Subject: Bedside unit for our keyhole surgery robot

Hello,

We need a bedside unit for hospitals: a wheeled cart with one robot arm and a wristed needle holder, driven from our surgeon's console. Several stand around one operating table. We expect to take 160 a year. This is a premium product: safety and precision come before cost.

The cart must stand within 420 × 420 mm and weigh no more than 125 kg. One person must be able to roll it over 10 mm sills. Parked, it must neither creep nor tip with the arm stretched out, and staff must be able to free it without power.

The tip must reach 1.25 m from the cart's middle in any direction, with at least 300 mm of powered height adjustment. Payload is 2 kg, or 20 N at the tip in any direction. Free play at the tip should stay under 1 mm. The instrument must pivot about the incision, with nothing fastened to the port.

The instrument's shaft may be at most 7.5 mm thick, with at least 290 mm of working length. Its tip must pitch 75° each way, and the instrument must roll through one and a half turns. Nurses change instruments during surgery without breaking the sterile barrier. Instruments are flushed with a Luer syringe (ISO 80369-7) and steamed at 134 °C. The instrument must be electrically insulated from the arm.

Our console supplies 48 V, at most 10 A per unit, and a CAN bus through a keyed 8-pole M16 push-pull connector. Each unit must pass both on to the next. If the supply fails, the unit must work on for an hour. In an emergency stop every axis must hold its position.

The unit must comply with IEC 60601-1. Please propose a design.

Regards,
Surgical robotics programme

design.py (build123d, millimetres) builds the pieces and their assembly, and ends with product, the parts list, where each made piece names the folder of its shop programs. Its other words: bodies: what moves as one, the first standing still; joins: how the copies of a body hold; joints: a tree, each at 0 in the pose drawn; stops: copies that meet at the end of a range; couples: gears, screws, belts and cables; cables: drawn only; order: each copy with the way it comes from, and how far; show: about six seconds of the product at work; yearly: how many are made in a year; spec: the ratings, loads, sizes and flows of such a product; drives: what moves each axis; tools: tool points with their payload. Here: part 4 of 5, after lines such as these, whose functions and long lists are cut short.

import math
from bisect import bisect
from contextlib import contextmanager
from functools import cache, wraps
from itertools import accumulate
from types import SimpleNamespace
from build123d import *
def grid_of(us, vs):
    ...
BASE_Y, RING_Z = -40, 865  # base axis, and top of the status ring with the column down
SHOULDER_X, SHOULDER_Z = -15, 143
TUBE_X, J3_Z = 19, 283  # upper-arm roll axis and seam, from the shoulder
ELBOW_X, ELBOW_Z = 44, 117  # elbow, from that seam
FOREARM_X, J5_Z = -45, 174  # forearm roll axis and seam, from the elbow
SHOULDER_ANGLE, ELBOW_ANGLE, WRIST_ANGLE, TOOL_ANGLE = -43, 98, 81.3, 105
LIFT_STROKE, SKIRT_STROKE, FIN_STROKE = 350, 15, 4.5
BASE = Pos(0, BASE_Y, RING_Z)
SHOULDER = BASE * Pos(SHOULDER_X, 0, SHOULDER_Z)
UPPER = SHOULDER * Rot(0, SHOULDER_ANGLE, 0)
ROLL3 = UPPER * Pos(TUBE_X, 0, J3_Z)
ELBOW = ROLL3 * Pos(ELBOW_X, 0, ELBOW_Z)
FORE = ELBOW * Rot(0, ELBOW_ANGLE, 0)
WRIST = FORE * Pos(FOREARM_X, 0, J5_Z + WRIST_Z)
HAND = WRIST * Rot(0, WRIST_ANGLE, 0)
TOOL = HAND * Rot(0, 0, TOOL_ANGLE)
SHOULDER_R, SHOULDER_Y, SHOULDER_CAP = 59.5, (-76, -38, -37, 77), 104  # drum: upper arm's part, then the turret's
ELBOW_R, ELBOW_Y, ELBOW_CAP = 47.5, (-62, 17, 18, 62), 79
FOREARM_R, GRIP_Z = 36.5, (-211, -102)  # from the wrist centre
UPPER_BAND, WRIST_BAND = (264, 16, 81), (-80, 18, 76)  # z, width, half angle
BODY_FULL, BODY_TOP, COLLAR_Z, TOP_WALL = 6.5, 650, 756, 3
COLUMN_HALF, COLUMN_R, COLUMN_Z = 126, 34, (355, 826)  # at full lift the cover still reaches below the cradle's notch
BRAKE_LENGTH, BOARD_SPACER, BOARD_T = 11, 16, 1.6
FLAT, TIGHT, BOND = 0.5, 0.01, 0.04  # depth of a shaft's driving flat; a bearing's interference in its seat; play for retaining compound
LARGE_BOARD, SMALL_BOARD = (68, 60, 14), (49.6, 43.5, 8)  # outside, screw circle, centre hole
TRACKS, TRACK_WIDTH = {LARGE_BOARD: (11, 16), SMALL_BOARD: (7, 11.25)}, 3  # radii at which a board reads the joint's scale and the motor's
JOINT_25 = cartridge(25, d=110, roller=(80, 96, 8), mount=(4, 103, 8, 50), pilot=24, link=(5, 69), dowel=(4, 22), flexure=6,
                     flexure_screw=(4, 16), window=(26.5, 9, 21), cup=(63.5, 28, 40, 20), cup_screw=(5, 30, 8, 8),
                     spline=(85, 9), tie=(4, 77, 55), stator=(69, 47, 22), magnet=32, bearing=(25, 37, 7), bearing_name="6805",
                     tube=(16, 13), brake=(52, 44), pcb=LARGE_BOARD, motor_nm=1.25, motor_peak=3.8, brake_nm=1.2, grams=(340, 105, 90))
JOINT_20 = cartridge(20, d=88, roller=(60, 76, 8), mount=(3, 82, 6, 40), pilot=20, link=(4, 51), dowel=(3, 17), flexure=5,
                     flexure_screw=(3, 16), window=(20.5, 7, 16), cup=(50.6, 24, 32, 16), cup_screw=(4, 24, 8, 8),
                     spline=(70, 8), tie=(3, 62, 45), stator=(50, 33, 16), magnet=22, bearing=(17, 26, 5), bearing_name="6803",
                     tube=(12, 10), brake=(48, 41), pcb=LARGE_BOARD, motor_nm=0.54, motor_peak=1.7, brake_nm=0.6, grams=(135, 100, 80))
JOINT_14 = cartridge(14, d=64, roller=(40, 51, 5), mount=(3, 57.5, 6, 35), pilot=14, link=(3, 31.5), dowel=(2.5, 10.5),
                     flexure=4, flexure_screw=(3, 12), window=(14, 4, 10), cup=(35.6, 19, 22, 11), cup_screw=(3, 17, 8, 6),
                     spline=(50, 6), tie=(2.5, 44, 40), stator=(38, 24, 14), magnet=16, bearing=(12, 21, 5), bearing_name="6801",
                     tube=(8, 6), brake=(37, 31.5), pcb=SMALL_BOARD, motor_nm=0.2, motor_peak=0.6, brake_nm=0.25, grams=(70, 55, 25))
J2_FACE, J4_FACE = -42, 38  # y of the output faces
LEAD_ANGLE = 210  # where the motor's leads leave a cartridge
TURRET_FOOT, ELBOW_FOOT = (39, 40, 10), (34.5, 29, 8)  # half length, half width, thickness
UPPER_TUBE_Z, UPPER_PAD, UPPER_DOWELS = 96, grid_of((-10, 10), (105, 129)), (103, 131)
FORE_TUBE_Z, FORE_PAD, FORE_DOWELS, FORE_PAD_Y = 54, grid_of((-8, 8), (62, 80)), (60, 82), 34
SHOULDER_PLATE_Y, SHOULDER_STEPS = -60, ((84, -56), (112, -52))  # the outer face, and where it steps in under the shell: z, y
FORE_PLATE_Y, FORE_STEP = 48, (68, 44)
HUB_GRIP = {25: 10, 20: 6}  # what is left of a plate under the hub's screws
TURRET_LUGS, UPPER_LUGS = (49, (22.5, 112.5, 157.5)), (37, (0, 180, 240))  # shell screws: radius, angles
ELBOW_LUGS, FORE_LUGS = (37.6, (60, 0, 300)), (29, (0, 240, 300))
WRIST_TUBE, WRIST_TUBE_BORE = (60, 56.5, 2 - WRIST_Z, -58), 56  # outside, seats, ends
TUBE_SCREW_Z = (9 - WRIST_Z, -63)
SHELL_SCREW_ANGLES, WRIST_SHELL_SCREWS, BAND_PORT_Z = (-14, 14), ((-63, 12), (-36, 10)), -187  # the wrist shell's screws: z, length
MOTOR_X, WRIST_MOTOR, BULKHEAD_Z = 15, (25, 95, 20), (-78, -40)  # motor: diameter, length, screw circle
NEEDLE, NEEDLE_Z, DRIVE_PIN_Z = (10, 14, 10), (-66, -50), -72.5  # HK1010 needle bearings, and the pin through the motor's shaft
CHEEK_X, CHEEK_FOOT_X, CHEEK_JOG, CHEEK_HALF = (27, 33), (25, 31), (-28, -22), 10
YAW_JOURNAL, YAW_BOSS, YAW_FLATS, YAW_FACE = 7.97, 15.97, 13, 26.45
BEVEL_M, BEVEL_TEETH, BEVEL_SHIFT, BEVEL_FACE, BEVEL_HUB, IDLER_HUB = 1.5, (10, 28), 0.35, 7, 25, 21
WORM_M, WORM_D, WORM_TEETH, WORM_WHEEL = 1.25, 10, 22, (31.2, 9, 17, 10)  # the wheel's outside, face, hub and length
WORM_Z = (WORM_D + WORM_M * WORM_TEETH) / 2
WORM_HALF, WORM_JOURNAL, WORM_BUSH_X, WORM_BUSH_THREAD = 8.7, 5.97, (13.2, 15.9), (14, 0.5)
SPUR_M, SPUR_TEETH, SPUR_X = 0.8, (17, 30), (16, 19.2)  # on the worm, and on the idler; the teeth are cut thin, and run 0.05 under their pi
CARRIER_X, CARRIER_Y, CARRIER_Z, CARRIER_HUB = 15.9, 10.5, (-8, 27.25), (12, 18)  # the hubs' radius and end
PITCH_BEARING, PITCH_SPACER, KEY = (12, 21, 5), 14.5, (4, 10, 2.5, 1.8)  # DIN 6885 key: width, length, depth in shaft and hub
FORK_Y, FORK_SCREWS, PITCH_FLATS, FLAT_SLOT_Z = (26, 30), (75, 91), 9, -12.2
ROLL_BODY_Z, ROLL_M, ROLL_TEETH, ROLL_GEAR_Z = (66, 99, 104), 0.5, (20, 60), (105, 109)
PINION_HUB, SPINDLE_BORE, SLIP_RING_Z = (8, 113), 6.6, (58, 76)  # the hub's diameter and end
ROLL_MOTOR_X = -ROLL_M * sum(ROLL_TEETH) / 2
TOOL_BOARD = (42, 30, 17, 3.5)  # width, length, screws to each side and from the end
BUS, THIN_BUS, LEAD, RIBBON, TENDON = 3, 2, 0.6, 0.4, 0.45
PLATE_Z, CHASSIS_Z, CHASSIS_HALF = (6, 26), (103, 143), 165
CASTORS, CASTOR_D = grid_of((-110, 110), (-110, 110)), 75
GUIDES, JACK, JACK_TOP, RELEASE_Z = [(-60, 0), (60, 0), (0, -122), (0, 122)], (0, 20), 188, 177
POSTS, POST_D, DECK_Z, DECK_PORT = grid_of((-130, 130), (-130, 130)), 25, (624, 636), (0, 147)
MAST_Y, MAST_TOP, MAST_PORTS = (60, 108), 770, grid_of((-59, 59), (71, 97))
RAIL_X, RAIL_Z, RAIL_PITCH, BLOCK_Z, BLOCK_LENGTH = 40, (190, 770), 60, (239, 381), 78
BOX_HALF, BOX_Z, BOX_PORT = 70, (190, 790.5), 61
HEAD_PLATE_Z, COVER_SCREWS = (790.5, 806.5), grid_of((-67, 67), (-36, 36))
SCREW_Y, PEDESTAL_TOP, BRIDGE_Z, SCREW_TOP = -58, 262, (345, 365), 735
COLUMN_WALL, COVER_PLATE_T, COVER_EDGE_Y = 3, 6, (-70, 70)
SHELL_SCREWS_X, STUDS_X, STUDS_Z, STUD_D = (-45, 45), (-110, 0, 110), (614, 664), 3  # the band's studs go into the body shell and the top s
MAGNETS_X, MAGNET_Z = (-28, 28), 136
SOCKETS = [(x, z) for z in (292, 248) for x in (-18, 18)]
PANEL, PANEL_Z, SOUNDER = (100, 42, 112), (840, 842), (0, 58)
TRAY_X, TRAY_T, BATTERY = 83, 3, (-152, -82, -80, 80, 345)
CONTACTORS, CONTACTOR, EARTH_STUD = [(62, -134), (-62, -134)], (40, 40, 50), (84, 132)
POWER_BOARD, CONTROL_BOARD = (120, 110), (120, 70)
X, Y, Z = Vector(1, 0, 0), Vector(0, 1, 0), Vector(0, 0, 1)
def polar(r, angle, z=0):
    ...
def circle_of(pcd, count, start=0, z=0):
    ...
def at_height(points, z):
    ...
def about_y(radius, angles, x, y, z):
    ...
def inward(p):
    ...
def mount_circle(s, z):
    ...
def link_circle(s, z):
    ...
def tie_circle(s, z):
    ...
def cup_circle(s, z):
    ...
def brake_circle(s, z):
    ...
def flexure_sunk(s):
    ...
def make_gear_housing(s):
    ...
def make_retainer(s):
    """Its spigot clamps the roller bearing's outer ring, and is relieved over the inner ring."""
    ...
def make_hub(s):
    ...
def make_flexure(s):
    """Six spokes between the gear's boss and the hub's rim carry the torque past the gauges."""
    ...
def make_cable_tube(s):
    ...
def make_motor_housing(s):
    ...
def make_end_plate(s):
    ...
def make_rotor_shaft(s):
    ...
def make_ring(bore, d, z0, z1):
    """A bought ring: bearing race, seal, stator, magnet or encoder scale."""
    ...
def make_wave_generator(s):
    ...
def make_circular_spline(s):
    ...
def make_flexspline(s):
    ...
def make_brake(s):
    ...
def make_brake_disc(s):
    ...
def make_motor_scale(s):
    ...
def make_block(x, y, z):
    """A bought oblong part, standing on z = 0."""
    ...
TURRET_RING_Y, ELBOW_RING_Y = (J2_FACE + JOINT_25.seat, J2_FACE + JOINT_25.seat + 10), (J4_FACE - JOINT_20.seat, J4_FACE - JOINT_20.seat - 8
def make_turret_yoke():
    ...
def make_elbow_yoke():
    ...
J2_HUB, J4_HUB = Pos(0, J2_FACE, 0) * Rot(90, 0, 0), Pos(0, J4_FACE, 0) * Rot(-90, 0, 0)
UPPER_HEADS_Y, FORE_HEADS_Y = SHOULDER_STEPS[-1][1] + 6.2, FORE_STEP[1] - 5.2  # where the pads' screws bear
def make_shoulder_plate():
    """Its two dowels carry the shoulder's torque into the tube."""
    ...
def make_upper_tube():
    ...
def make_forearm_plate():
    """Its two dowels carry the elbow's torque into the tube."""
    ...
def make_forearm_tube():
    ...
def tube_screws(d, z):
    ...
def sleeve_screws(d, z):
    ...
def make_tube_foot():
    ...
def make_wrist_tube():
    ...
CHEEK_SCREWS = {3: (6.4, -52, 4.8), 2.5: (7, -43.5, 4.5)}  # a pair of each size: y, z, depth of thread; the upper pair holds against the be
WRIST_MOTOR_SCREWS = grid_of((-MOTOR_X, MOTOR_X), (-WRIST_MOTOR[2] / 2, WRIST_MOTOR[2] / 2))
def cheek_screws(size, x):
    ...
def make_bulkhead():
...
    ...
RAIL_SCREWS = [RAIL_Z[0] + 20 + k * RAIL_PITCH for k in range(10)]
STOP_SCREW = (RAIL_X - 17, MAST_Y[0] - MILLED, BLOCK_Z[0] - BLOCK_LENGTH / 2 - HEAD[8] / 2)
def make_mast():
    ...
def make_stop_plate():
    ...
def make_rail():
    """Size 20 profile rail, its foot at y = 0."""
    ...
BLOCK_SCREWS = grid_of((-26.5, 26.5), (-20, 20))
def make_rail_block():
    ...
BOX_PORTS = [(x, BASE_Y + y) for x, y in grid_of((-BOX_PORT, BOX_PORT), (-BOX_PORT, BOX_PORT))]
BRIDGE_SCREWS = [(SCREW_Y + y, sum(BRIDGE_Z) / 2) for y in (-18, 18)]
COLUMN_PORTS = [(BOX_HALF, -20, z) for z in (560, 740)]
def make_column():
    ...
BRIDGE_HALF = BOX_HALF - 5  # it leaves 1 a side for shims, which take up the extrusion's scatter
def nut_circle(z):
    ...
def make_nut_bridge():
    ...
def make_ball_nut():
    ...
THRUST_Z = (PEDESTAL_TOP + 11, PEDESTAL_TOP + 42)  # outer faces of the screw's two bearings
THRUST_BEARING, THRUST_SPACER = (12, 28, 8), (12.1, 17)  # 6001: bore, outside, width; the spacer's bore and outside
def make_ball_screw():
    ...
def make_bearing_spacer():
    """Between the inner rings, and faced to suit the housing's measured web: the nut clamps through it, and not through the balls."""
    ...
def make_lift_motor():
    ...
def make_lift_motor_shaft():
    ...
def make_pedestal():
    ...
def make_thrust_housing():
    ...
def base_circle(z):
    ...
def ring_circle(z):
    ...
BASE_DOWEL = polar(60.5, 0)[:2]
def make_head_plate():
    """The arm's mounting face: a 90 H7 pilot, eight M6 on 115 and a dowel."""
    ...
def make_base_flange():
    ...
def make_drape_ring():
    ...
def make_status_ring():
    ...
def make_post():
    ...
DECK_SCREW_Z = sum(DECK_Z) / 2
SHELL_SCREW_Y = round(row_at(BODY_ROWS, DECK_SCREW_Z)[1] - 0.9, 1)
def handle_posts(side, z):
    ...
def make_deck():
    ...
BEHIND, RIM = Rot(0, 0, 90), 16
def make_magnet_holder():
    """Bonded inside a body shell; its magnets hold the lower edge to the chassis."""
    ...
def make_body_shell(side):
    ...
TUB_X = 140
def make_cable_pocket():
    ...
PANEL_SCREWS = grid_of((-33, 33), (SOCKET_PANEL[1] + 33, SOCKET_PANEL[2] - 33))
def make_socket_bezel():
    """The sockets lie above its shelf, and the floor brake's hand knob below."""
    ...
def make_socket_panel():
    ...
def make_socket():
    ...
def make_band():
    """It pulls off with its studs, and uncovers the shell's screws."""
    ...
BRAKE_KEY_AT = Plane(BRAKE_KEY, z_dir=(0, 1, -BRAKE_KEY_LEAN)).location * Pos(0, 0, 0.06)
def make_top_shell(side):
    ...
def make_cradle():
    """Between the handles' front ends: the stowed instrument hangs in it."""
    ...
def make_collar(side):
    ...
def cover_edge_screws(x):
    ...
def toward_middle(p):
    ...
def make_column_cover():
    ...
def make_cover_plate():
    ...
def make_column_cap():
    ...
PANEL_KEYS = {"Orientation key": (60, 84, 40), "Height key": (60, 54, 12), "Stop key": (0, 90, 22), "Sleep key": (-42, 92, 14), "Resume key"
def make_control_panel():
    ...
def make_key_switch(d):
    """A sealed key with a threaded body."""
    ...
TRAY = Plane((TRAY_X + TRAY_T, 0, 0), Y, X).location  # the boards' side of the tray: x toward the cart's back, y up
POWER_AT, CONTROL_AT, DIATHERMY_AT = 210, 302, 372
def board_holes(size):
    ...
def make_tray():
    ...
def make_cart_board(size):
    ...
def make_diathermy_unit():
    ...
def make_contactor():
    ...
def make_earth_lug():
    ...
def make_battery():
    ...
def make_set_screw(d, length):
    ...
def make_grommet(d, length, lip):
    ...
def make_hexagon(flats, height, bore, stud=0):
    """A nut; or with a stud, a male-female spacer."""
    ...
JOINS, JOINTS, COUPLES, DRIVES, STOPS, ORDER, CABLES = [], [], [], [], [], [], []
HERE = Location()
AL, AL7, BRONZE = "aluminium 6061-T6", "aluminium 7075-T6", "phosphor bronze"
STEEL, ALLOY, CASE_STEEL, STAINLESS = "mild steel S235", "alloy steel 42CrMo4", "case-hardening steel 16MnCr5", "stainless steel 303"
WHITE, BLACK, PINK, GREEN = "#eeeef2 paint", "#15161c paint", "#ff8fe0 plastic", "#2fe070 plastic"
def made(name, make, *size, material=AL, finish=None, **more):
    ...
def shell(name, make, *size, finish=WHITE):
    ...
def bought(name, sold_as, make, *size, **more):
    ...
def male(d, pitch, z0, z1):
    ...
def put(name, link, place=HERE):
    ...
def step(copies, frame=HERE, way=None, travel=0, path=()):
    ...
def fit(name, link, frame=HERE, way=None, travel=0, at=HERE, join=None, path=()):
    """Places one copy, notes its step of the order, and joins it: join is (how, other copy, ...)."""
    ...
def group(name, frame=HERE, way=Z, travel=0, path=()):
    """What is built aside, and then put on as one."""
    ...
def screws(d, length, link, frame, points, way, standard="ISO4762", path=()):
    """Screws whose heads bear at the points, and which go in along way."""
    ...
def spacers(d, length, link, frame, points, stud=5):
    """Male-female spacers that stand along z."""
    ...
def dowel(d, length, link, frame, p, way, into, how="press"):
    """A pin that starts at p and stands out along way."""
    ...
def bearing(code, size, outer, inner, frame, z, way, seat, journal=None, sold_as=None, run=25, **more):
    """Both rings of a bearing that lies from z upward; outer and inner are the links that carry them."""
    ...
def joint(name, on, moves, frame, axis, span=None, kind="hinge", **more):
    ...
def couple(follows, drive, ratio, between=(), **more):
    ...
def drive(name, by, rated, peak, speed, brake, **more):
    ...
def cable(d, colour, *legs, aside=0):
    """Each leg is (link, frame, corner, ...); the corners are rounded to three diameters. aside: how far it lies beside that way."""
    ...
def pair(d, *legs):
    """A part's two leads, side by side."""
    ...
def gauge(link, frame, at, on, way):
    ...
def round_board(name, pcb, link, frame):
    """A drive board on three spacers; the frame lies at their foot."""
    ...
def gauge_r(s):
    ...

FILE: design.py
def build_cartridge(s, name, fixed, output, at, span, rated, peak, speed, angle=0):
    """One joint: the cartridge is built aside, dropped into its link and screwed down through the retainer."""
    n, rotor, (motor_g, brake_g, roller_g), over_tube = s.size, f"{name} rotor", s.grams, s.brake_back
    out, (joint_scale, motor_scale) = at * Rot(0, 0, angle), (2 * r + TRACK_WIDTH for r in TRACKS[s.pcb])
    reducer, motor = f"strain wave reducer set, size {n}, 100:1", f"frameless brushless motor {s.stator[0]} x {s.stator[2]}, 48 V, {s.motor_nm} Nm, {s.motor_peak} Nm peak"
    brake = f"spring-applied brake {s.brake[0]} x {BRAKE_LENGTH}, 48 V 4 W, {s.brake_nm} Nm"
    with group(f"{name} cartridge", at, Z, s.board + 15):
        housing = fit(made(f"Gear housing {n}", make_gear_housing, s), fixed, at)
        with group(f"{name} output", at, Z, over_tube):
            hub = fit(made(f"Hub {n}", make_hub, s), output, out)
            dowel(s.dowel[0], 4 * s.dowel[0], output, out, (0, -s.dowel[1], -2.5 * s.dowel[0]), Z, hub)
            bearing(f"RA{s.roller[0]}", s.roller, fixed, output, out, -s.roller_back, -Z, housing, hub,
                    "crossed roller bearing {} x {} x {}".format(*s.roller), material="steel", grams=roller_g / 2)
            # The tube goes in first, its hole toward the gauge: the gauge's lead is threaded through it while the flexure is still off
            tube = fit(made(f"Cable tube {n}", make_cable_tube, s), output, out, -Z, 25, join=("glue", hub))
            with group(f"{name} flexure", at, -Z, over_tube):
                flexure = fit(made(f"Flexure {n}", make_flexure, s, material=ALLOY, finish="blackened steel"), output, out)
                gauge(output, out, Pos(gauge_r(s), 0, -s.roller_back - 1), flexure, Z)
            screws(*s.flexure_screw, output, out, circle_of(s.link[1], 6, 0, -flexure_sunk(s)), -Z)
        flexspline = fit(bought(f"Flexspline {n}", reducer, make_flexspline, s, material="steel"), output, out, -Z, over_tube)
        screws(s.cup_screw[0], s.cup_screw[3], output, out, cup_circle(s, -s.flexure_back - 3), Z)
        fit(bought(f"Circular spline {n}", reducer, make_circular_spline, s, material="steel"), fixed, at, -Z, over_tube)
        with group(f"{name} motor", at, -Z, over_tube):
            case = fit(made(f"Motor housing {n}", make_motor_housing, s), fixed, at)
            front = bearing(s.bearing_name, s.bearing, fixed, rotor, at, -s.spline_back - s.bearing[2], -Z, case)
            z = -s.spline_back - s.bearing[2] - 1
            stator = fit(bought(f"Stator {n}", motor, make_ring, s.stator[1], s.stator[0] - 0.05, z - s.stator[2], z,
                                material="steel", finish="copper", grams=motor_g * 0.75), fixed, at, -Z, 30, join=("glue", case))
            with group(f"{name} shaft", at, -Z, s.rear_bearing - s.spline_front + 5):
                shaft = fit(made(f"Rotor shaft {n}", make_rotor_shaft, s, material=STAINLESS), rotor, at)
                magnet = fit(bought(f"Rotor {n}", motor, make_ring, s.magnet, s.stator[1] - 1, z - s.stator[2] + 1, z - 1,
                                    material="steel", finish="nickel", grams=motor_g * 0.25), rotor, at, -Z, 50, join=("glue", shaft))
            with group(f"{name} end plate", at, -Z, 25):
                plate = fit(made(f"End plate {n}", make_end_plate, s), fixed, at)
                bearing(s.bearing_name, s.bearing, fixed, rotor, at, -s.rear_bearing - s.bearing[2], Z, plate, shaft)
                grommet(3.5, s.bearing[2] + 1.5, fixed, at, polar(s.lead_r, LEAD_ANGLE, -s.motor_back), -Z, plate, 0)
            JOINS.append([front[1], shaft, "press"])
            wave = fit(bought(f"Wave generator {n}", reducer, make_wave_generator, s, material="steel"), rotor, at, Z, 12, join=("glue", shaft))
        screws(s.tie[0], s.tie[2], fixed, at, tie_circle(s, -s.motor_back), Z)
        parts = [put(bought(f"Brake {n}", brake, make_brake, s, material="steel", finish="blackened steel", grams=brake_g), fixed, at),
                 put(bought(f"Brake disc {n}", brake, make_brake_disc, s, material="steel"), rotor, at)]
        JOINS.append([step(parts, at, -Z, 18)[1], shaft, "glue"])
        screws(2.5, 16, fixed, at, brake_circle(s, -s.brake_back), Z, "ISO7380")
        fit(bought(f"Motor scale {n}", f"magnetic encoder ring, two tracks, {motor_scale:g} outside", make_motor_scale,
                   s, material="steel", finish="dark grey plastic"), rotor, at, -Z, 8, join=("glue", shaft))
        relief = bought(f"Strain relief {n}", f"split rubber grommet for a hole of {s.tube[1]}, grips a cable of {BUS}",
                        make_ring, BUS, s.tube[1] + 0.04, -3, 3, material="rubber", finish="black rubber")
        fit(relief, output, out, Z, 8, join=("press", tube))
        fit(bought(f"Joint scale {n}", f"magnetic encoder ring, two tracks, {joint_scale:g} outside", make_ring, s.tube[0] + 0.05, joint_scale, -s.brake_back - 3,
                   -s.brake_back - 1, material="steel", finish="dark grey plastic"), output, out, -Z, 6, join=("glue", tube))
        back = at * Pos(0, 0, -s.motor_back) * Rot(0, 180, 0)
        round_board("Joint board" if s.pcb is LARGE_BOARD else "Wrist board", s.pcb, fixed, back)
        screws(2.5, 6, fixed, back, circle_of(s.pcb[1], 3, 30, BOARD_SPACER + BOARD_T), -Z, "ISO7380")
    with group(f"{name} retainer", at, Z, 15):
        retainer = fit(made(f"Retainer {n}", make_retainer, s), fixed, at)
        fit(bought(f"Seal {n}", f"low-drag lip seal {s.roller[0] + 4} x {s.roller[0] + 7} x 2, FKM", make_ring, s.roller[0] + 3.6, s.roller[0] + 7.04,
                   -s.retainer - 2.4, -s.retainer - 0.4, material="rubber", finish="black rubber"), fixed, at, Z, 6, join=("press", retainer))
    screws(s.mount[0], s.mount[3], fixed, at, mount_circle(s, -s.retainer), -Z)
    sign = -1 if name == "shoulder" else 1  # pitch axes count toward +y
    joint(name, fixed, output, out, Z * sign, span)
    joint(rotor, fixed, rotor, at, Z * sign)
    couple(rotor, name, -100, (wave, flexspline), unit=True)
    drive(name, (stator, magnet), rated, peak, speed, True)
    cable(2, "red", (fixed, at, polar(s.lead_r, LEAD_ANGLE, 1 - s.rear_bearing), polar(s.lead_r, LEAD_ANGLE, -s.board)))
    pair(0.8, (fixed, at, polar(s.brake[1] / 2, 300, -s.brake_back), polar(s.brake[1] / 2, 300, -s.board)))
    r, z, back = s.tube[1] / 2 - 0.8, -s.roller_back - 0.4, -s.board - BOARD_T
    cable(0.6, "yellow", (output, out, (gauge_r(s) - 2, 0, z), (r, 0, z), (r, 0, -s.flexure_back - 5)),
          (fixed, at, polar(r, 60, -s.motor_back), polar(r, 60, back - 1.5), polar(r + 8, 60, back - 0.3)))


def light_band(size, radii, name, link, frame, on):
    """A lens with its strip of lamps, set into a shell from outside; the frame's x points out through its middle."""
    with group(f"{on} light", frame, X, 50):
        lens = fit(made(name, make_lens, size, radii, material="resin", finish=PINK), link, frame, join=("glue", on))
        fit(bought(f"{name} strip", "flexible LED strip 24 V 1 W, 6 wide", make_led_strip, radii[0] - 0.03, size[0],
                   size[2] - 30, finish="white plastic", grams=2), link, frame, -X, 40, join=("glue", lens))


def switch(link, frame, at, on):
    return fit(bought("Dome switch", "sealed dome switch 5 x 2.5", make_ring, 0, SWITCH[0], 0, SWITCH[1], finish="black plastic", grams=0.3),
               link, frame * at, Z, 8, join=("glue", on))


def panel_key(name, d, colour, link, at, wall, kind="push button"):
    """A key from outside, and its nut from behind the wall."""
    thread = male(d, 1, 0, -9)
    fit(bought(name, f"sealed {kind}, M{d} x 1, 60 V", make_key_switch, d, finish=f"{colour} plastic", grams=d / 2, threads=thread), link, at, Z, 15)
    nut = bought(f"Key nut M{d}", f"panel ring nut M{d} x 1", make_ring, d, d + 3.5, -2.5, 0,
                 material="brass", finish="nickel", threads=[{**male(d, 1, 0, -2.5)[0], "male": False}])
    fit(nut, link, at, -Z, 30, Pos(0, 0, -wall))


def grommet(d, length, link, frame, p, way, into, lip=1.5):
    """A bush for a cable, pushed into a hole whose mouth lies at p and opens along way."""
    name = bought(f"Grommet {d}x{length}", f"cable bush for a hole of {d}, {length} long", make_grommet, d, length, lip, material="PA6", finish="black plastic")
    fit(name, link, frame, way, length + 3, Plane(p, z_dir=way).location, ("press", into))


def read_head(link, frame, at, on, way):
    return fit(bought("Read head", "magnetic encoder read head 3.3 V", make_block, 4, 4, 1.5, finish="black plastic", grams=0.1),
               link, frame, way, 6, at, ("glue", on))


# Chassis and brake jack
chassis = fit(made("Chassis", make_chassis, material=STEEL, finish="dark grey paint"), "cart")
bushes = [fit(made("Guide bush", make_guide_bush, material=BRONZE), "cart", Pos(c), Z, 45, join=("press", chassis)) for c in GUIDES]
actuator = "self-locking lead screw jack actuator 48 V, 2 kN, 3 kN peak, 5 mm/s, 15 stroke, with limit switches and a hand drive of 2 mm a turn"
RELEASE = Plane((JACK[0], 0, RELEASE_Z), Z, Y).location
jack = step([put(bought("Brake jack", actuator, make_jack, finish="blackened steel", grams=1300), "cart"),
             put(bought("Brake jack rod", actuator, make_jack_rod, material="steel", grams=200), "skirt", Pos(JACK)),
             put(bought("Brake jack sleeve", actuator, make_release_socket, RELEASE_SLEEVE, 0.5, material="steel"), "brake release", RELEASE)], HERE, Z, 125)
screws(5, 16, "cart", HERE, at_height(JACK_SCREWS, CHASSIS_Z[1] + 6), -Z)

# Mast, castors, skirt, lift and column
with group("mast", HERE, Z, 20):
    fit(made("Mast", make_mast, material="aluminium 6063-T6"), "cart")
    low_stop = screws(8, 12, "cart", HERE, [STOP_SCREW], Y)
screws(8, 60, "cart", HERE, at_height(MAST_PORTS, CHASSIS_Z[0]), Z)
for c in POSTS:
    fit(made("Post", make_post), "cart", Pos(c), Z, 20)
screws(8, 60, "cart", HERE, at_height(POSTS, CHASSIS_Z[0]), Z)
guideway, rails = "linear guideway, size 20, 580 long, with two flanged blocks", []
for x in (-RAIL_X, RAIL_X):
    rails.append(fit(bought("Rail", guideway, make_rail, material="steel", grams=1280), "cart", Pos(x, MAST_Y[0], 0), -Y, 20))
    screws(5, 20, "cart", HERE, [(x, MAST_Y[0] - 9, z) for z in RAIL_SCREWS], Y)
LIFT = Pos(0, SCREW_Y, 0)
fit(made("Pedestal", make_pedestal), "cart", LIFT, Z, 20)
screws(5, 50, "cart", HERE, pedestal_circle(CHASSIS_Z[0]), Z)
for k, c in enumerate(CASTORS, 1):
    at, castor = Pos(*c, CHASSIS_Z[0]), "twin-wheel swivel castor 75, 80 kg, M12 stem"
    step([put(bought("Castor stem", castor, make_castor_stem, material="steel", grams=80, threads=male(12, 1.75, 0, 18)), "cart", at),
          put(bought("Castor", castor, make_castor, finish="grey plastic", grams=420), f"castor {k}", at * Rot(0, 0, 90))], at, -Z, 25)
    joint(f"castor {k}", "cart", f"castor {k}", at, Z)
with group("skirt", HERE, -Z, 160):
    brake_plate = fit(made("Brake plate", make_brake_plate, material=STEEL, finish="dark grey paint"), "skirt")
    guides = [fit(made("Guide post", make_guide_post, material=STAINLESS), "skirt", Pos(c), Z, 10) for c in GUIDES]
    screws(8, 35, "skirt", HERE, at_height(GUIDES, PLATE_Z[0]), Z, "ISO10642")
    fit(made("Skirt", make_skirt, material="ABS", finish="#eeeef2 plastic"), "skirt", HERE, Z, 130, join=("glue", brake_plate))
    for a in range(0, 360, 90):
        fit(made("Foot strip", make_foot_strip, material="rubber EPDM", finish="black rubber"), "skirt", Rot(0, 0, a), Y, 25, join=("glue", brake_plate))
screws(8, 35, "skirt", HERE, at_height([JACK], PLATE_Z[0]), Z, "ISO10642")
washers = step([put(bought("Stop washer", "ISO7093 M8 large washer", make_ring, 8.4, 24, 0, 2, material="steel"), "skirt", Pos(*c, GUIDE_Z[2]))
                for c in GUIDES], HERE, Z, 10)
screws(8, 16, "skirt", HERE, at_height(GUIDES, GUIDE_Z[2] + 2), -Z)
joint("floor brake", "cart", "skirt", Pos(*JACK, 60), Z, (0, SKIRT_STROKE), "slide")
joint("brake release", "cart", "brake release", RELEASE * Pos(0, 0, RELEASE_SLEEVE[1]), Z)
couple("brake release", "floor brake", -360 / 2, (jack[2], jack[1]), unit=True)
drive("floor brake", jack[:2], 2000, 3000, 5, True)  # it has no brake, but its screw locks itself
STOPS += [{"joint": "floor brake", "at": 0, "between": [washers[0], bushes[0]]}, {"joint": "floor brake", "at": SKIRT_STROKE, "between": [guides[0], chassis]}]

ball_screw = "ball screw 16 x 5 with flanged nut, machined ends"
lift_gearmotor = "brushless geared motor 48 V 60 W, 300 rpm, 1.2 Nm, 2 Nm peak, with brake and multi-turn absolute encoder, hollow shaft"
with group("lift drive", LIFT, Z, 125):
    thrust = fit(made("Thrust housing", make_thrust_housing), "cart", LIFT)
    # The screw is pressed into its upper bearing with the inner ring on an anvil; a sleeve on the outer ring then presses both into the housing
    with group("ball screw", LIFT, Z, 65):
        race = bearing("6001", THRUST_BEARING, "cart", "lift screw", LIFT, THRUST_Z[1] - THRUST_BEARING[2], None, thrust)[1]
        screw = fit(bought("Ball screw", ball_screw, make_ball_screw, material="steel", grams=720, threads=male(12, 1, THRUST_Z[0], THRUST_Z[0] - 8)),
                    "lift screw", LIFT, Z, 65, join=("press", race))
    fit(made("Bearing spacer", make_bearing_spacer, material=STAINLESS), "lift screw", LIFT, -Z, 55)
    # The lower bearing is pressed by both rings at once, with the housing and the screw's end both backed
    bearing("6001", THRUST_BEARING, "cart", "lift screw", LIFT, THRUST_Z[0], -Z, thrust, screw, run=32)
    fit(bought("Spacer washer", "spacer ring 12 x 17 x 1", make_ring, 12.05, 17, 0, 1, material="steel"),
        "lift screw", LIFT, -Z, 35, Pos(0, 0, THRUST_Z[0] - 1))
    fit(bought("Thin nut M12", "ISO4035 M12x1", make_hexagon, 18, 6, 12), "lift screw", LIFT, -Z, 35, Pos(0, 0, THRUST_Z[0] - 7))
    at = LIFT * Pos(0, 0, PEDESTAL_TOP)
    lift_motor = step([put(bought("Lift motor", lift_gearmotor, make_lift_motor, finish="blackened steel", grams=1300), "cart", at),
                       put(bought("Lift motor shaft", lift_gearmotor, make_lift_motor_shaft, material="steel"), "lift screw", at)], at, -Z, 25)
    screws(4, 18, "cart", LIFT, circle_of(49, 4, 0, PEDESTAL_TOP + 10), -Z)
screws(5, 20, "cart", HERE, pedestal_circle(PEDESTAL_TOP + 10), -Z)
nut = fit(bought("Ball nut", ball_screw, make_ball_nut, material="steel", grams=170), "column", LIFT, Z, SCREW_TOP - BRIDGE_Z[0] + 15)
bridge = fit(made("Nut bridge", make_nut_bridge), "column", HERE, Z, SCREW_TOP - BRIDGE_Z[0] + 5)
screws(5, 20, "column", HERE, nut_circle(BRIDGE_Z[0] - 10), Z)
for s, (y, z) in grid_of((-1, 1), BRIDGE_SCREWS):  # picked by thickness, so that the column doesn't draw the nut off the screw's axis
    fit(bought("Shim", "shim ring DIN 988 6 x 12 x 1", make_ring, 6.1, 12, 0, 1, material="steel"),
        "column", HERE, X * s, 8, Plane((s * BRIDGE_HALF, y, z), z_dir=X * s).location, ("glue", bridge))
with group("column", HERE, Z, MAST_TOP - BOX_Z[0] + 10):
    column = fit(made("Column", make_column, material="aluminium 6063-T6"), "column")
    for port in COLUMN_PORTS:
        grommet(22, 4, "column", HERE, port, X, column)
    blocks = []
    for x, z in grid_of((-RAIL_X, RAIL_X), BLOCK_Z):
        at = Pos(x, MAST_Y[0], z)
        blocks.append(fit(bought("Rail block", guideway, make_rail_block, material="steel", grams=400), "column", at, Y, 10))
        screws(5, 18, "column", at, [(u, -20, v) for u, v in BLOCK_SCREWS], -Y)
for s in (-1, 1):
    screws(6, 16, "column", HERE, [(s * BOX_HALF, y, z) for y, z in BRIDGE_SCREWS], X * -s)
stop_plate = fit(made("Stop plate", make_stop_plate, material=STEEL, finish="zinc steel"), "cart", HERE, Z, 30)
screws(8, 20, "cart", HERE, at_height(MAST_PORTS[1::2], MAST_TOP + 6), -Z)
joint("lift", "cart", "column", Pos(0, MAST_Y[0] - 10, BLOCK_Z[0]), Z, (0, LIFT_STROKE), "slide")
joint("lift screw", "cart", "lift screw", LIFT * Pos(0, 0, THRUST_Z[0]), Z)
couple("lift screw", "lift", -360 / 5, (screw, nut), unit=True)
drive("lift", lift_motor, 1200, 2000, 25, True)
STOPS += [{"joint": "lift", "at": 0, "between": [blocks[2], low_stop[0]]}, {"joint": "lift", "at": LIFT_STROKE, "between": [blocks[1], stop_plate]}]

# Battery and boards
fit(bought("Battery", "lithium-ion battery pack 48 V 500 Wh, with protection board, charger and thermistor",
           make_battery, finish="dark blue plastic", grams=4200), "cart", HERE, -X, 100)
screws(5, 12, "cart", HERE, at_height(BATTERY_SCREWS, CHASSIS_Z[1] + 3), -Z)
for c in CONTACTORS:
    fit(bought("Contactor", "DC contactor 80 V 50 A, magnetic blow-out, 48 V 2 W coil with suppressor, mirror contact", make_contactor,
               finish="black plastic", grams=160), "cart", Pos(*c, CHASSIS_Z[1]), Z, 20)
screws(5, 12, "cart", HERE, at_height(CONTACTOR_SCREWS, CHASSIS_Z[1] + 3), -Z)
fit(bought("Earth lug", "ring terminal DIN 46234 5-2.5", make_earth_lug, material="copper", finish="tin"), "cart", Pos(*EARTH_STUD, CHASSIS_Z[1]) * Rot(0, 0, 180), Z, 10)
screws(5, 10, "cart", HERE, [(*EARTH_STUD, CHASSIS_Z[1] + 1)], -Z)
fit(made("Tray", make_tray, material="galvanised steel DX51D", finish="zinc steel"), "cart", HERE, X, 100)
screws(5, 12, "cart", HERE, at_height(TRAY_SCREWS, CHASSIS_Z[1] + TRAY_T), -Z)
for name, size, z in (("Power board", POWER_BOARD, POWER_AT), ("Control board", CONTROL_BOARD, CONTROL_AT)):
    at = TRAY * Pos(0, z, 0)
    spacers(3, 8, "cart", at, at_height(board_holes(size), 0))
    fit(made(name, make_cart_board, size, material="FR4", finish="green plastic"), "cart", at, Z, 20, Pos(0, 0, 8))
    screws(3, 6, "cart", at, at_height(board_holes(size), 8 + BOARD_T), -Z, "ISO7380")
at = TRAY * Pos(0, DIATHERMY_AT, 0)
fit(bought("Diathermy unit", "electrosurgery relay module 3 kV, 24 V coil", make_diathermy_unit, finish="grey plastic", grams=250), "cart", at, Z, 20)
screws(3, 6, "cart", at, [(u, 0, 2) for u in (-55, 55)], -Z, "ISO7380")

# Deck and covers of the cart
grommet(9, DECK_Z[1] - DECK_Z[0], "cart", HERE, (*DECK_PORT, DECK_Z[1]), Z, fit(made("Deck", make_deck), "cart", HERE, Z, 200))
screws(8, 25, "cart", HERE, at_height(POSTS, DECK_Z[1]), -Z)
handles = []
for name, s in (("Handle right", 1), ("Handle left", -1)):
    with group(name, HERE, Z, 200):
        handles.append(fit(made(name, make_collar, s, material="aluminium A356", finish=WHITE), "cart"))
        spacers(8, COLLAR_Z - DECK_Z[1], "cart", Rot(0, 180, 0), handle_posts(-s, -COLLAR_Z), 12)
    screws(8, 25, "cart", HERE, handle_posts(s, DECK_Z[0]), Z, path=[(0, 0, -27), (60 * s, 60, 0)])
fit(shell("Cradle", make_cradle), "cart", HERE, -Y, 70, join=("glue", *handles))
sides = []
for name, s in (("front", -1), ("back", 1)):
    at = Rot(0, 0, 90 + 90 * s)
    with group(f"{name} cover", at, -Y, 200):
        sides.append(fit(made(f"Body {name}", make_body_shell, s, material="ABS", finish="#eeeef2 plastic"), "cart"))
        top = fit(made(f"Top shell {name}", make_top_shell, s, material="PC-ABS", finish="#eeeef2 plastic"), "cart", at, Z, 15, join=("glue", sides[-1]))
        holder = fit(shell("Magnet holder", make_magnet_holder), "cart", at, Y, 20, join=("glue", sides[-1]))
        for x in MAGNETS_X:
            magnet = fit(bought("Cover magnet", "MAGNET 12x4", make_ring, 0, 12, 0, 4), "cart", at,
                         Y, 10, Plane((x, -CHASSIS_HALF, MAGNET_Z), z_dir=-Y).location, ("glue", holder))
            JOINS.append([magnet, chassis, "magnet"])
        if s > 0:
            panel_key("Brake key", 19, "dark grey", "cart", BRAKE_KEY_AT, TOP_WALL)
    screws(4, 12, "cart", HERE, [(x, s * SHELL_SCREW_Y, DECK_SCREW_Z) for x in SHELL_SCREWS_X], Y * -s, "ISO10642")
    fit(made("Bumper band", make_band, material="TPE", finish="#15161c plastic"), "cart", at, -Y, 140, join=("snap", sides[-1], top))
fit(shell("Cable pocket", make_cable_pocket), "cart", HERE, X, 50, join=("glue", sides[0]))
with group("socket panel", BEHIND, X, 70):
    bezel = fit(shell("Socket bezel", make_socket_bezel), "cart", BEHIND, join=("glue", sides[1]))
    at = BEHIND * Plane((TUB_X, 0, 0), Y, X).location
    # Beside the floor brake's hand knob
    fit(bought("Release label", "printed polyester label 22 x 28: if the arm is out, a second person must steady the cart", make_block, 22, 28, 0.3,
               material="PET", finish="yellow plastic"), "cart", at, Z, 60, Pos(30, 186, 0), ("glue", bezel))
    with group("sockets", at, Z, 60):
        fit(made("Socket panel", make_socket_panel), "cart", at)
        for k, c in enumerate(SOCKETS):
            name, sold_as = (("Link socket", "push-pull panel socket M16, keyed, 8 poles with leading earth, 48 V 15 A"),
                             ("Diathermy socket", "push-pull panel socket M16, keyed, 2 poles, 3 kV"))[k // 2]
            fit(bought(name, sold_as, make_socket, material="brass", finish="chrome", threads=male(16, 1, 0, -14)), "cart", at, Z, 30, Pos(*c, 2))
            fit(bought("Thin nut M16", "ISO4035 M16x1", make_hexagon, 24, 8, 16), "cart", at, -Z, 25, Pos(*c, -8))
    screws(2.9, 9.5, "cart", at, at_height(PANEL_SCREWS, 2), -Z, "TAPPING")
release = fit(made("Release shaft", make_release_shaft, material=STAINLESS), "brake release", RELEASE, Z, 150, join=("glue", jack[2]))
fit(bought("Release knob", "round control knob 32 x 20, for a shaft of 8 with a flat", make_release_socket, RELEASE_KNOB, 2, material="PA6", finish="#eeeef2 plastic"),
    "brake release", RELEASE, Z, 50, join=("glue", release))

# Column head and base joint
AXIS = Pos(0, BASE_Y, 0)
head_plate = fit(made("Head plate", make_head_plate), "column", AXIS, Z, 60)
screws(6, 25, "column", HERE, at_height(BOX_PORTS, HEAD_PLATE_Z[1] - 6.5), -Z)
dowel(5, 16, "column", AXIS, (*BASE_DOWEL, HEAD_PLATE_Z[1] - 9), Z, head_plate)
with group("column cover", HERE, Z, COLUMN_Z[1] - COLUMN_Z[0]):
    fit(made("Column cover", make_column_cover, material="aluminium 6063-T6", finish=WHITE), "column")
    fit(made("Cover plate", make_cover_plate), "column", HERE, Z, 25)
    screws(3, 10, "column", HERE, cover_edge_screws(COLUMN_HALF), toward_middle, "ISO10642")
screws(4, 14, "column", AXIS, at_height(COVER_SCREWS, HEAD_PLATE_Z[1] + COVER_PLATE_T), -Z)
fit(made("Base flange", make_base_flange), "column", BASE, Z, 40)
screws(6, 20, "column", BASE, base_circle(-JOINT_25.seat - 6.5), -Z)
build_cartridge(JOINT_25, "base roll", "column", "turret", BASE, (-180, 180), 80, 157, 60)
with group("column cap", HERE, Z, 70):
    cap = fit(shell("Column cap", make_column_cap), "column")
    panel = fit(shell("Control panel", make_control_panel), "column", HERE, Z, 20, join=("snap", cap))
    kinds = ("four-way key, resistor-coded", "two-way rocker, resistor-coded", "latching stop button with two positively opening contacts", *["push button, resistor-coded"] * 2)
    for (name, (x, y, d)), colour, kind in zip(PANEL_KEYS.items(), ("black", "grey", "#b0305a", "grey", "grey"), kinds):
        panel_key(name, d, colour, "column", Pos(x, y, PANEL_Z[1]), PANEL_Z[1] - PANEL_Z[0], kind)
    fit(bought("Sounder", "piezo sounder 14 x 6, 24 V", make_ring, 0, 14, -6, 0, finish="black plastic", grams=2),
        "column", HERE, -Z, 35, Pos(*SOUNDER, PANEL_Z[0]), ("glue", panel))
drape_ring = fit(made("Drape ring", make_drape_ring, material=STAINLESS), "column", BASE, Z, 25)
screws(3, 40, "column", BASE, ring_circle(-9), -Z, "ISO10642")
with group("status ring", BASE, Z, 25):
    status = fit(made("Status ring", make_status_ring, material="acrylic", finish=GREEN), "column", BASE, join=("glue", drape_ring))
    fit(bought("Status strip", "flexible RGB LED strip 24 V 3 W, 6 wide", make_ring, 114, 115.95, -8, -2, finish="white plastic", grams=5),
        "column", BASE, -Z, 12, join=("glue", status))


def on_hub(s, name, make, link, frame, hub, thickness, length):
    """A link's frame, screwed to the hub of the cartridge before it."""
    copy = fit(made(name, make, material=AL7), link, frame, (Rot(*hub.orientation) * Pos(Z)).position, 15)
    screws(s.link[0], length, link, frame * hub, link_circle(s, thickness), -Z)
    return copy


def drum_cap(d, link, frame, on):
    fit(shell("Shoulder cap" if d == SHOULDER_CAP else "Elbow cap", make_cap, d), link, frame, Z, 20, join=("snap", on))


# Turret and shoulder
J2 = SHOULDER * Pos(0, J2_FACE, 0) * Rot(90, 0, 0)
on_hub(JOINT_25, "Turret yoke", make_turret_yoke, "turret", BASE, HERE, TURRET_FOOT[2], 20)
build_cartridge(JOINT_25, "shoulder", "turret", "upper arm", J2, (-120 - SHOULDER_ANGLE, 100 - SHOULDER_ANGLE), 80, 157, 60, -SHOULDER_ANGLE)
turret = fit(shell("Turret shell", make_turret_shell), "turret", BASE, Y, 90)
screws(3, 12, "turret", BASE, about_y(*TURRET_LUGS, SHOULDER_X, TURRET_RING_Y[1] + 4, SHOULDER_Z), -Y)
fit(shell("Turret cover", make_turret_cover), "turret", BASE, -Y, 80, join=("snap", turret))
drum_cap(SHOULDER_CAP, "turret", BASE * TURRET_CAP, turret)

# Upper arm
on_hub(JOINT_25, "Shoulder plate", make_shoulder_plate, "upper arm", UPPER, J2_HUB, HUB_GRIP[25], 20)
TUBE = UPPER * Pos(TUBE_X, 0, 0)
with group("upper tube", TUBE, Y, 20):
    tube = fit(made("Upper tube", make_upper_tube), "upper arm", TUBE)
    for z in UPPER_DOWELS:
        dowel(6, 14, "upper arm", TUBE, (0, J2_FACE + 7, z), -Y, tube)
screws(6, 12, "upper arm", TUBE, [(x, UPPER_HEADS_Y, z) for x, z in UPPER_PAD], Y)
build_cartridge(JOINT_20, "upper roll", "upper arm", "elbow", ROLL3, (-170, 170), 40, 82, 90)
upper = fit(shell("Upper shell", make_upper_shell), "upper arm", UPPER, -Y, 70)
screws(3, 12, "upper arm", UPPER, about_y(*UPPER_LUGS, 0, SHOULDER_PLATE_Y - 4, 0), Y)
cover = fit(shell("Upper cover", make_upper_cover), "upper arm", UPPER, Y, 130, join=("snap", upper))
drum_cap(SHOULDER_CAP, "upper arm", UPPER * UPPER_CAP, upper)
for a, on in ((270, upper), (90, cover)):
    light_band(UPPER_BAND, UPPER_LENS_R, "Upper lens", "upper arm", TUBE * Rot(0, 0, a), on)

# Elbow
J4 = ELBOW * J4_HUB
on_hub(JOINT_20, "Elbow yoke", make_elbow_yoke, "elbow", ROLL3, HERE, ELBOW_FOOT[2], 16)
build_cartridge(JOINT_20, "elbow", "elbow", "forearm", J4, (-ELBOW_ANGLE, 168 - ELBOW_ANGLE), 40, 82, 90, ELBOW_ANGLE)
elbow = fit(shell("Elbow shell", make_elbow_shell), "elbow", ROLL3, -Y, 70)
screws(2.5, 10, "elbow", ROLL3, about_y(*ELBOW_LUGS, ELBOW_X, ELBOW_RING_Y[1] - 3, ELBOW_Z), Y)
fit(shell("Elbow cover", make_elbow_cover), "elbow", ROLL3, Y, 70, join=("snap", elbow))
drum_cap(ELBOW_CAP, "elbow", ROLL3 * ELBOW_CAP_AT, elbow)

# Forearm
on_hub(JOINT_20, "Forearm plate", make_forearm_plate, "forearm", FORE, J4_HUB, HUB_GRIP[20], 14)
FORE_AXIS = FORE * Pos(FOREARM_X, 0, 0)
with group("forearm tube", FORE_AXIS, -Y, 20):
    tube = fit(made("Forearm tube", make_forearm_tube), "forearm", FORE_AXIS)
    for z in FORE_DOWELS:
        dowel(5, 16, "forearm", FORE_AXIS, (0, FORE_PAD_Y - 8, z), Y, tube)
screws(5, 12, "forearm", FORE_AXIS, [(x, FORE_HEADS_Y, z) for x, z in FORE_PAD], -Y)
J5 = FORE_AXIS * Pos(0, 0, J5_Z)
build_cartridge(JOINT_14, "forearm roll", "forearm", "wrist", J5, (-180, 180), 14, 36, 120)
forearm = fit(shell("Forearm shell", make_forearm_shell), "forearm", FORE, Y, 70)
screws(2.5, 8, "forearm", FORE, about_y(*FORE_LUGS, 0, FORE_PLATE_Y + 3, 0), -Y)
cover = fit(shell("Forearm cover", make_forearm_cover), "forearm", FORE, -Y, 100, join=("snap", forearm))
drum_cap(ELBOW_CAP, "forearm", FORE * FORE_CAP, forearm)
switch("forearm", FORE, ELBOW_SWITCH, forearm)
fit(shell("Elbow key", make_elbow_key, finish=BLACK), "forearm", FORE, -X, 15, join=("glue", cover))
on_hub(JOINT_14, "Tube foot", make_tube_foot, "wrist", J5, HERE, 5, 10)
for k in range(2):
    round_board("Gearmotor board", SMALL_BOARD, "wrist", J5 * Pos(0, 0, 14 + k * (BOARD_SPACER + BOARD_T)))
screws(2.5, 6, "wrist", J5, circle_of(SMALL_BOARD[1], 3, 30, 14 + 2 * (BOARD_SPACER + BOARD_T)), -Z, "ISO7380")


def gearmotor(name, sold_as, case, shaft, link, rotor, at, grams, pin=(), spin=0, path=(), **more):
    """case: diameter, length, (boss, its height, shaft), screw, screw circle; shaft: how far it stands out; spin: how far it is turned."""
    parts = [put(bought(name, sold_as, make_gearmotor, *case, material="steel", grams=grams, **more), link, at),
             put(bought(f"{name} shaft", sold_as, make_motor_shaft, case[2][2], shaft, pin, material="steel"), rotor, at * Rot(0, 0, spin))]
    return step(parts, at, -Z, 20, path)


def set_screw(d, length, link, frame, shaft, z):
    """Comes in along the frame's x, and bears on the flat of a shaft."""
    name = bought(f"Set screw M{d}x{length}", f"ISO4026 M{d}x{length}", make_set_screw, d, length)
    fit(name, link, frame, X, 15, Plane((shaft / 2 - FLAT + length, 0, z), z_dir=X).location)


def plain_bush(size, link, frame, z, into):
    bore, d, length = size
    name = bought(f"Plain bush {bore}x{length}", f"PTFE-lined steel bush {bore} x {d} x {length}", make_ring, bore + 0.01, d + 0.05, 0, length, material="steel")
    fit(name, link, frame, Z, length + 4, Pos(0, 0, z), ("press", into))


# Wrist and roll unit
PITCH_AXIS = HAND * Plane((0, 0, 0), -X, Y).location
WORM_AXIS = WRIST * Pos(0, 0, WORM_Z) * Rot(0, 90, 0)
FAR = Plane((0, 0, 0), Z, -X).location  # z out along the idler's stub
PITCH_HEAD = Vector(-9.6, -CARRIER_HUB[1], 9.6)
bevels = "bevel gear pair, module {}, {} and {} teeth, case-hardened and lapped".format(BEVEL_M, *BEVEL_TEETH)
with group("wrist", WRIST, Z, 70):
    fit(made("Wrist tube", make_wrist_tube), "wrist", WRIST)
    with group("bulkhead", WRIST, Z, 115):
        bulkhead, motors, pinions = fit(made("Bulkhead", make_bulkhead, material=AL7), "wrist", WRIST), {}, {}
        for name, x, rating in (("yaw", MOTOR_X, "60 W, 9000 rpm, 60 mNm, planetary 160:1"), ("pitch", -MOTOR_X, "120 W, 19000 rpm, 60 mNm, planetary 26:1")):
            at, rotor = WRIST * Pos(x, 0, 0) * Rot(0, 0, 180 * (x < 0)), f"{name} drive"
            # A drawn cup is 0.03 oversize until it is pressed in
            needle = bought("Needle bearing", "drawn cup needle bearing HK1010 10 x 14 x 10", make_ring,
                            NEEDLE[0] + 0.02, NEEDLE[1] + 0.03, 0, NEEDLE[2], material="steel", grams=4)
            for z, way in zip(NEEDLE_Z, (-Z, Z)):
                fit(needle, "wrist", at, way, 25, Pos(0, 0, z), ("press", bulkhead))
            with group(f"{name} motor", at, -Z, 65):
                motors[name] = gearmotor(f"{name.capitalize()} motor", f"brushless geared motor 25, 48 V {rating} of low backlash, with brake and absolute encoder",
                                         (*WRIST_MOTOR[:2], (NEEDLE[1] - 0.05, 1.5, 6), 3, WRIST_MOTOR[2]), 10,
                                         "wrist", rotor, at * Pos(0, 0, BULKHEAD_Z[0]), 230, (2.02, DRIVE_PIN_Z - BULKHEAD_Z[0]))
                shaft = fit(made("Drive shaft", make_drive_shaft, material=CASE_STEEL, finish="steel"), rotor, at, Z, 12)
                # The pin is pressed into the collar only and slides through the motor's shaft, where retaining compound takes up the play
                pin = fit(bought("Drive pin", "hardened dowel pin ISO 8734 2 x 12", make_ring, 0, 2, -DRIVE_COLLAR / 2, DRIVE_COLLAR / 2, material="steel"),
                          rotor, at, X, 14, Plane((0, 0, DRIVE_PIN_Z), z_dir=X).location, ("press", shaft))
                JOINS.append([pin, motors[name][1], "glue"])
            screws(3, 45, "wrist", WRIST, [(u, v, BULKHEAD_Z[1]) for u, v in WRIST_MOTOR_SCREWS if u == x], -Z)
            fit(shell("Gear guard", make_gear_guard, finish=BLACK), "wrist", WRIST * Rot(0, 0, 180 * (x < 0)), Z, 30, join=("glue", bulkhead))
            pinions[name] = fit(bought("Bevel pinion", bevels, make_bevel_pinion, material="steel"),
                                rotor, at, Z, 15, Rot(180, 0, 0) * Rot(0, 0, PINION_PHASE), ("glue", shaft))
            joint(rotor, "wrist", rotor, at * Pos(0, 0, BULKHEAD_Z[1]), Z)
    screws(3, 6, "wrist", WRIST, tube_screws(WRIST_TUBE[0], TUBE_SCREW_Z[1]), inward, "ISO7380")
    with group("hand", WRIST, Z, 80):
        carrier = fit(made("Carrier", make_carrier, material=AL7), "carrier", WRIST)
        worm = fit(made("Worm", make_worm, material=CASE_STEEL, finish="steel"), "worm", WORM_AXIS, Z, 36, Rot(0, 0, WORM_TURN))
        for at in (WORM_AXIS, WORM_AXIS * Rot(180, 0, 0)):
            sold_as, seat = "thrust ball bearing F6-12M 6 x 12 x 4.5", WORM_BUSH_X[0]
            step([put(bought("Thrust bearing shaft washer", sold_as, make_ring, 6, 11.8, WORM_HALF, seat - 1.55, material="steel"), "worm", at),
                  put(bought("Thrust bearing housing washer", sold_as, make_ring, 6.2, 12, seat - 1.5, seat, material="steel"), "carrier", at)], at, Z, 15)
            fit(made("Worm bush", make_worm_bush, material=BRONZE, threads=male(*WORM_BUSH_THREAD, *WORM_BUSH_X)), "carrier", at, Z, 10, join=("glue", carrier))
        worm_gear = fit(made("Worm spur", make_worm_gear, material=CASE_STEEL, finish="steel"), "worm",
                        WRIST * Pos(0, 0, WORM_Z) * FAR, Z, 8, Rot(0, 0, SPUR_PHASE), ("glue", worm))
        # A stock wheel, as the shop's hob cuts no throat
        wheel = bought("Worm wheel", f"throated worm wheel, module {WORM_M}, {WORM_TEETH} teeth, aluminium bronze CuAl10Ni, for a worm of {WORM_D}, one start",
                       make_worm_wheel, material=BRONZE)
        worm_wheel = fit(wheel, "hand", WRIST, -Z, 35, WRIST.inverse() * PITCH_AXIS)
        with group("pitch shaft", PITCH_AXIS, Z, 55):
            pitch_shaft = fit(made("Pitch shaft", make_pitch_shaft, material=ALLOY, finish="steel"), "hand", PITCH_AXIS, join=("glue", worm_wheel))
            for a in (0, 180):
                fit(bought("Key", "parallel key DIN 6885 4 x 4 x 10", make_key, material="steel"), "hand", PITCH_AXIS * Rot(0, 0, a), X, 5)
        for at in (PITCH_AXIS, PITCH_AXIS * Rot(180, 0, 0)):
            fit(made("Pitch spacer", make_pitch_spacer), "hand", at, Z, 28, Pos(0, 0, WORM_WHEEL[3] / 2))
            bearing("6801", PITCH_BEARING, "carrier", "hand", at, CARRIER_HUB[1] - PITCH_BEARING[2], Z, carrier, pitch_shaft)
            spacer = fit("Pitch spacer", "hand", at, Z, 20, Pos(0, 0, CARRIER_HUB[1]))
        fit(bought("Pitch scale", "magnetic encoder ring, two tracks, 22 outside", make_ring, PITCH_SPACER + 0.05, 22, CARRIER_HUB[1] + 0.4,
                   CARRIER_HUB[1] + 2, material="steel", finish="dark grey plastic"), "hand", at, Z, 20, join=("glue", spacer))
        read_head("carrier", WRIST, Plane(PITCH_HEAD, X, -Y).location * Rot(0, 0, 45), carrier, -Y)
        with group("idler", WRIST * FAR, Z, 18):
            idler = fit(made("Idler", make_idler, material=CASE_STEEL, finish="steel"), "idler", WRIST * FAR)
            plain_bush(IDLER_BUSH, "idler", WRIST * FAR, SPUR_X[0] + 0.2, idler)
            pitch_wheel = fit(bought("Pitch bevel wheel", bevels, make_bevel_wheel, False, material="steel"),
                              "idler", WRIST * FAR, Z, 10, Pos(0, 0, MOTOR_X) * Rot(0, 0, 180), ("glue", idler))
        yaw_wheel = fit(bought("Yaw bevel wheel", bevels, make_bevel_wheel, True, material="steel"),
                        "carrier", WRIST, X, 18, Plane((MOTOR_X, 0, 0), -Z, X).location, ("glue", carrier))
        fit(shell("Visor", make_visor), "carrier", WRIST, Z, 45)
        for s in (-1, 1):
            screws(2.5, 16, "carrier", WRIST, [(0, s * 23.5, WORM_Z)], Y * -s, "ISO10642")
        for a in (0, 180):
            at = WRIST * Rot(0, 0, a)
            # Picked by thickness, to set the bevel pair's mesh
            fit(bought("Thrust washer", "polymer thrust washer 8 x 22 x 0.5", make_ring, 8.05, 22, 0, 0.5, material="acetal (POM)"),
                "carrier", at * Rot(0, 90, 0), Z, 8, Pos(0, 0, YAW_FACE))
            with group(f"cheek {a}", at, X, 10):
                cheek = fit(made("Cheek", make_cheek, material=ALLOY, finish="blackened steel"), "wrist", at)
                plain_bush((8, 10, 6), "wrist", at * Rot(0, 90, 0), CHEEK_X[0], cheek)
                gauge("wrist", at, Plane((CHEEK_X[1], 0, -24), Y, X).location, cheek, X)
        at = WRIST * Rot(0, -90, 0)
        fit(bought("Yaw magnet", "MAGNET 6x1.5", make_ring, 0, 6, 0, 1.5), "carrier", at, Z, 8, Pos(0, 0, CHEEK_X[0] + 4), ("glue", carrier))
        fit(bought("Yaw sensor", "on-axis magnetic encoder module 3.3 V, 9 x 18", make_block, 18, 9, 1.5, finish="green plastic", grams=0.6),
            "wrist", at, Z, 6, Pos(0, 0, CHEEK_X[1]), ("glue", cheek))
        for a in (0, 180):
            at = HAND * Rot(0, 0, a)
            arm = fit(made("Fork arm", make_fork_arm, material=AL7), "hand", at, Y, 10, join=("glue", pitch_shaft))
            fit(bought("Large washer M4", "ISO7093 M4 large washer", make_ring, 4.3, 12, 0, 1, material="steel"),
                "hand", at, Y, 5, Plane((0, FORK_Y[1], 0), z_dir=Y).location)
            screws(4, 8, "hand", at, [(0, FORK_Y[1] + 1, 0)], -Y, "ISO7380")
            gauge("hand", at, Plane((0, FORK_Y[0], 56), X, -Y).location, arm, -Y)
        with group("roll unit", HAND, Z, 50):
            roll_body = fit(made("Roll body", make_roll_body), "hand", HAND)
            races = [bearing("6801", (12, 21, 5), "hand", "tool", HAND, z, way, roll_body) for z, way in ((ROLL_BODY_Z[0], -Z), (ROLL_BODY_Z[2] - 5, Z))]
            spindle = fit(made("Spindle", make_spindle, material=ALLOY, finish="steel", threads=male(12, 1, ROLL_BODY_Z[0] - 10, ROLL_BODY_Z[0] - 2)),
                          "tool", TOOL, Z, 55, join=("press", races[0][1], races[1][1]))
            fit(bought("Slip ring", "capsule slip ring 6.5 x 18, 12 ways of 1 A", make_ring, 0, 6.5, *SLIP_RING_Z, finish="black plastic", grams=2),
                "tool", TOOL, -Z, 25, join=("glue", spindle))
            fit(bought("Roll scale", "magnetic encoder ring, two tracks, 22 outside", make_roll_scale, material="steel", finish="dark grey plastic"),
                "tool", TOOL, -Z, 15)
            fit(bought("Thin nut M12", "ISO4035 M12x1", make_hexagon, 18, 6, 12), "tool", TOOL, -Z, 12, Pos(0, 0, ROLL_BODY_Z[0] - 9))
            read_head("hand", HAND, Plane((0, 13.3, ROLL_BODY_Z[0]), X, -Z).location, roll_body, -Z)
            at = HAND * Pos(ROLL_MOTOR_X, 0, 0)
            spin = 180 + 180 / ROLL_TEETH[0] - (TOOL_ANGLE - 180) % (360 / ROLL_TEETH[1]) * ROLL_TEETH[1] / ROLL_TEETH[0]
            roll_motor = gearmotor("Roll motor", "brushless geared motor 16, 24 V 20 W, 18500 rpm, planetary 103:1, with Hall sensors",
                                   (16, 34, (6.97, 1.5, 3), 2, 13), PINION_HUB[1] - ROLL_BODY_Z[1],
                                   "hand", "roll drive", at * Pos(0, 0, ROLL_BODY_Z[1]), 45, spin=spin)
            screws(2, 6, "hand", HAND, at_height(ROLL_MOTOR_SCREWS, ROLL_BODY_Z[2] - 2.1), -Z)
            roll_pinion = fit(made("Roll pinion", make_roll_pinion, material=ALLOY, finish="steel"),
                              "roll drive", at, Z, 12, Rot(0, 0, spin), ("glue", roll_motor[1]))
            set_screw(2, 3, "roll drive", at * Rot(0, 0, spin), 3, (ROLL_GEAR_Z[1] + PINION_HUB[1]) / 2)
            at = HAND * Plane((8, 0, ROLL_BOARD_Z), Y, X).location
            spacers(2.5, HAND_BOARD_X - 8, "hand", at, [(s * TOOL_BOARD[2], 0, 0) for s in (-1, 1)])
            fit(made("Roll board", make_tool_board, material="FR4", finish="green plastic"), "hand", at, Z, 20, Pos(0, 0, HAND_BOARD_X - 8))
            screws(2.5, 6, "hand", at, [(s * TOOL_BOARD[2], 0, HAND_BOARD_X - 8 + BOARD_T) for s in (-1, 1)], -Z, "ISO7380")
        for s in (-1, 1):
            screws(4, 10, "hand", HAND, [(0, s * FORK_Y[1], z) for z in FORK_SCREWS], Y * -s, "ISO10642")
        hand = fit(shell("Hand shell", make_hand_shell, 1), "hand", HAND, X, 110)
        screws(2.5, 10, "hand", HAND, [polar(33.3, a, sum(ROLL_BODY_Z[1:]) / 2) for a in SHELL_SCREW_ANGLES], inward, "ISO10642")
        cover = fit(shell("Hand cover", make_hand_shell, -1), "hand", HAND, -X, 70, join=("snap", hand))
        for a, on, foot in zip(KEY_ANGLES, (hand, hand, cover), (cover, hand, cover)):
            switch("hand", HAND * Rot(0, 0, a), HAND_SWITCH, on)
            fit(shell("Wrist key", make_wrist_key, finish=BLACK), "hand", HAND * Rot(0, 0, a), X, 12, join=("glue", foot))
    for s, size in grid_of((-1, 1), CHEEK_SCREWS):
        screws(size, 10, "wrist", WRIST, cheek_screws(size, s * CHEEK_FOOT_X[1]), X * -s, "ISO10642")
    for a, path in ((0, [(8, 0, 0), (0, 0, -50), (45, 0, 0)]), (180, [(50, 0, 0)])):
        at = WRIST * Rot(0, 0, a)
        wrist = fit(shell("Wrist shell", make_wrist_shell), "wrist", at, path=path)
        for z, length in WRIST_SHELL_SCREWS:
            screws(3, length, "wrist", at, [(FOREARM_R - 0.3, 0, z)], -X, "ISO10642")
        light_band(WRIST_BAND, WRIST_LENS_R, "Wrist lens", "wrist", at, wrist)
    fit(shell("Grip", make_grip, finish=BLACK), "wrist", WRIST, -Z, 170)
screws(3, 6, "wrist", WRIST, tube_screws(WRIST_TUBE[0], TUBE_SCREW_Z[0]), inward, "ISO7380")
sleeve = fit(shell("Sleeve shell", make_sleeve, 1), "wrist", WRIST, X, 45)
screws(3, 12, "wrist", WRIST, sleeve_screws(2 * (FOREARM_R - 0.3), TUBE_SCREW_Z[0]), inward, "ISO10642")
fit(shell("Sleeve cover", make_sleeve, -1), "wrist", WRIST, -X, 50, join=("snap", sleeve))

# The hand has its full yaw while it is near straight; pitched square, yaw is only the instrument's own roll, and the shells leave it 10 degrees.
# The controller keeps to that, and swings the instrument sideways by the forearm's roll
joint("wrist yaw", "wrist", "carrier", WRIST, X, (-45, 45), after={"wrist pitch": -WRIST_ANGLE})
joint("wrist pitch", "carrier", "hand", WRIST, Y, (-110 - WRIST_ANGLE, 110 - WRIST_ANGLE))
joint("worm", "carrier", "worm", WORM_AXIS, Z)
joint("idler", "carrier", "idler", WRIST * Pos(-SPUR_X[1], 0, 0), X)
joint("tool roll", "hand", "tool", HAND * Pos(0, 0, ROLL_BODY_Z[1]), Z, (-360, 360))
joint("roll drive", "hand", "roll drive", HAND * Pos(ROLL_MOTOR_X, 0, ROLL_BODY_Z[1]), Z)
BEVEL_RATIO = BEVEL_TEETH[1] / BEVEL_TEETH[0]
couple("yaw drive", "wrist yaw", BEVEL_RATIO, (pinions["yaw"], yaw_wheel))
couple("worm", "wrist pitch", -WORM_TEETH, (worm, worm_wheel))
couple("idler", "worm", -SPUR_TEETH[0] / SPUR_TEETH[1], (idler, worm_gear))
couple("pitch drive", "idler", -BEVEL_RATIO, (pinions["pitch"], pitch_wheel))  # it also turns with the yaw, as the idler rides on the carrier
couple("roll drive", "tool roll", -ROLL_TEETH[1] / ROLL_TEETH[0], (roll_pinion, spindle))
drive("wrist yaw", motors["yaw"], 14, 18, 120, True)
drive("wrist pitch", motors["pitch"], 14, 18, 120, True, **{"with": "wrist yaw"})
drive("tool roll", roll_motor, 2, 2.6, 360, False)

# Fin drives
frame = fit(made("Drive frame", make_drive_frame), "tool", TOOL, Z, 10)
screws(3, 12, "tool", TOOL, at_height(SPINDLE_SCREWS, DRIVE_BASE), -Z)
sliders = []
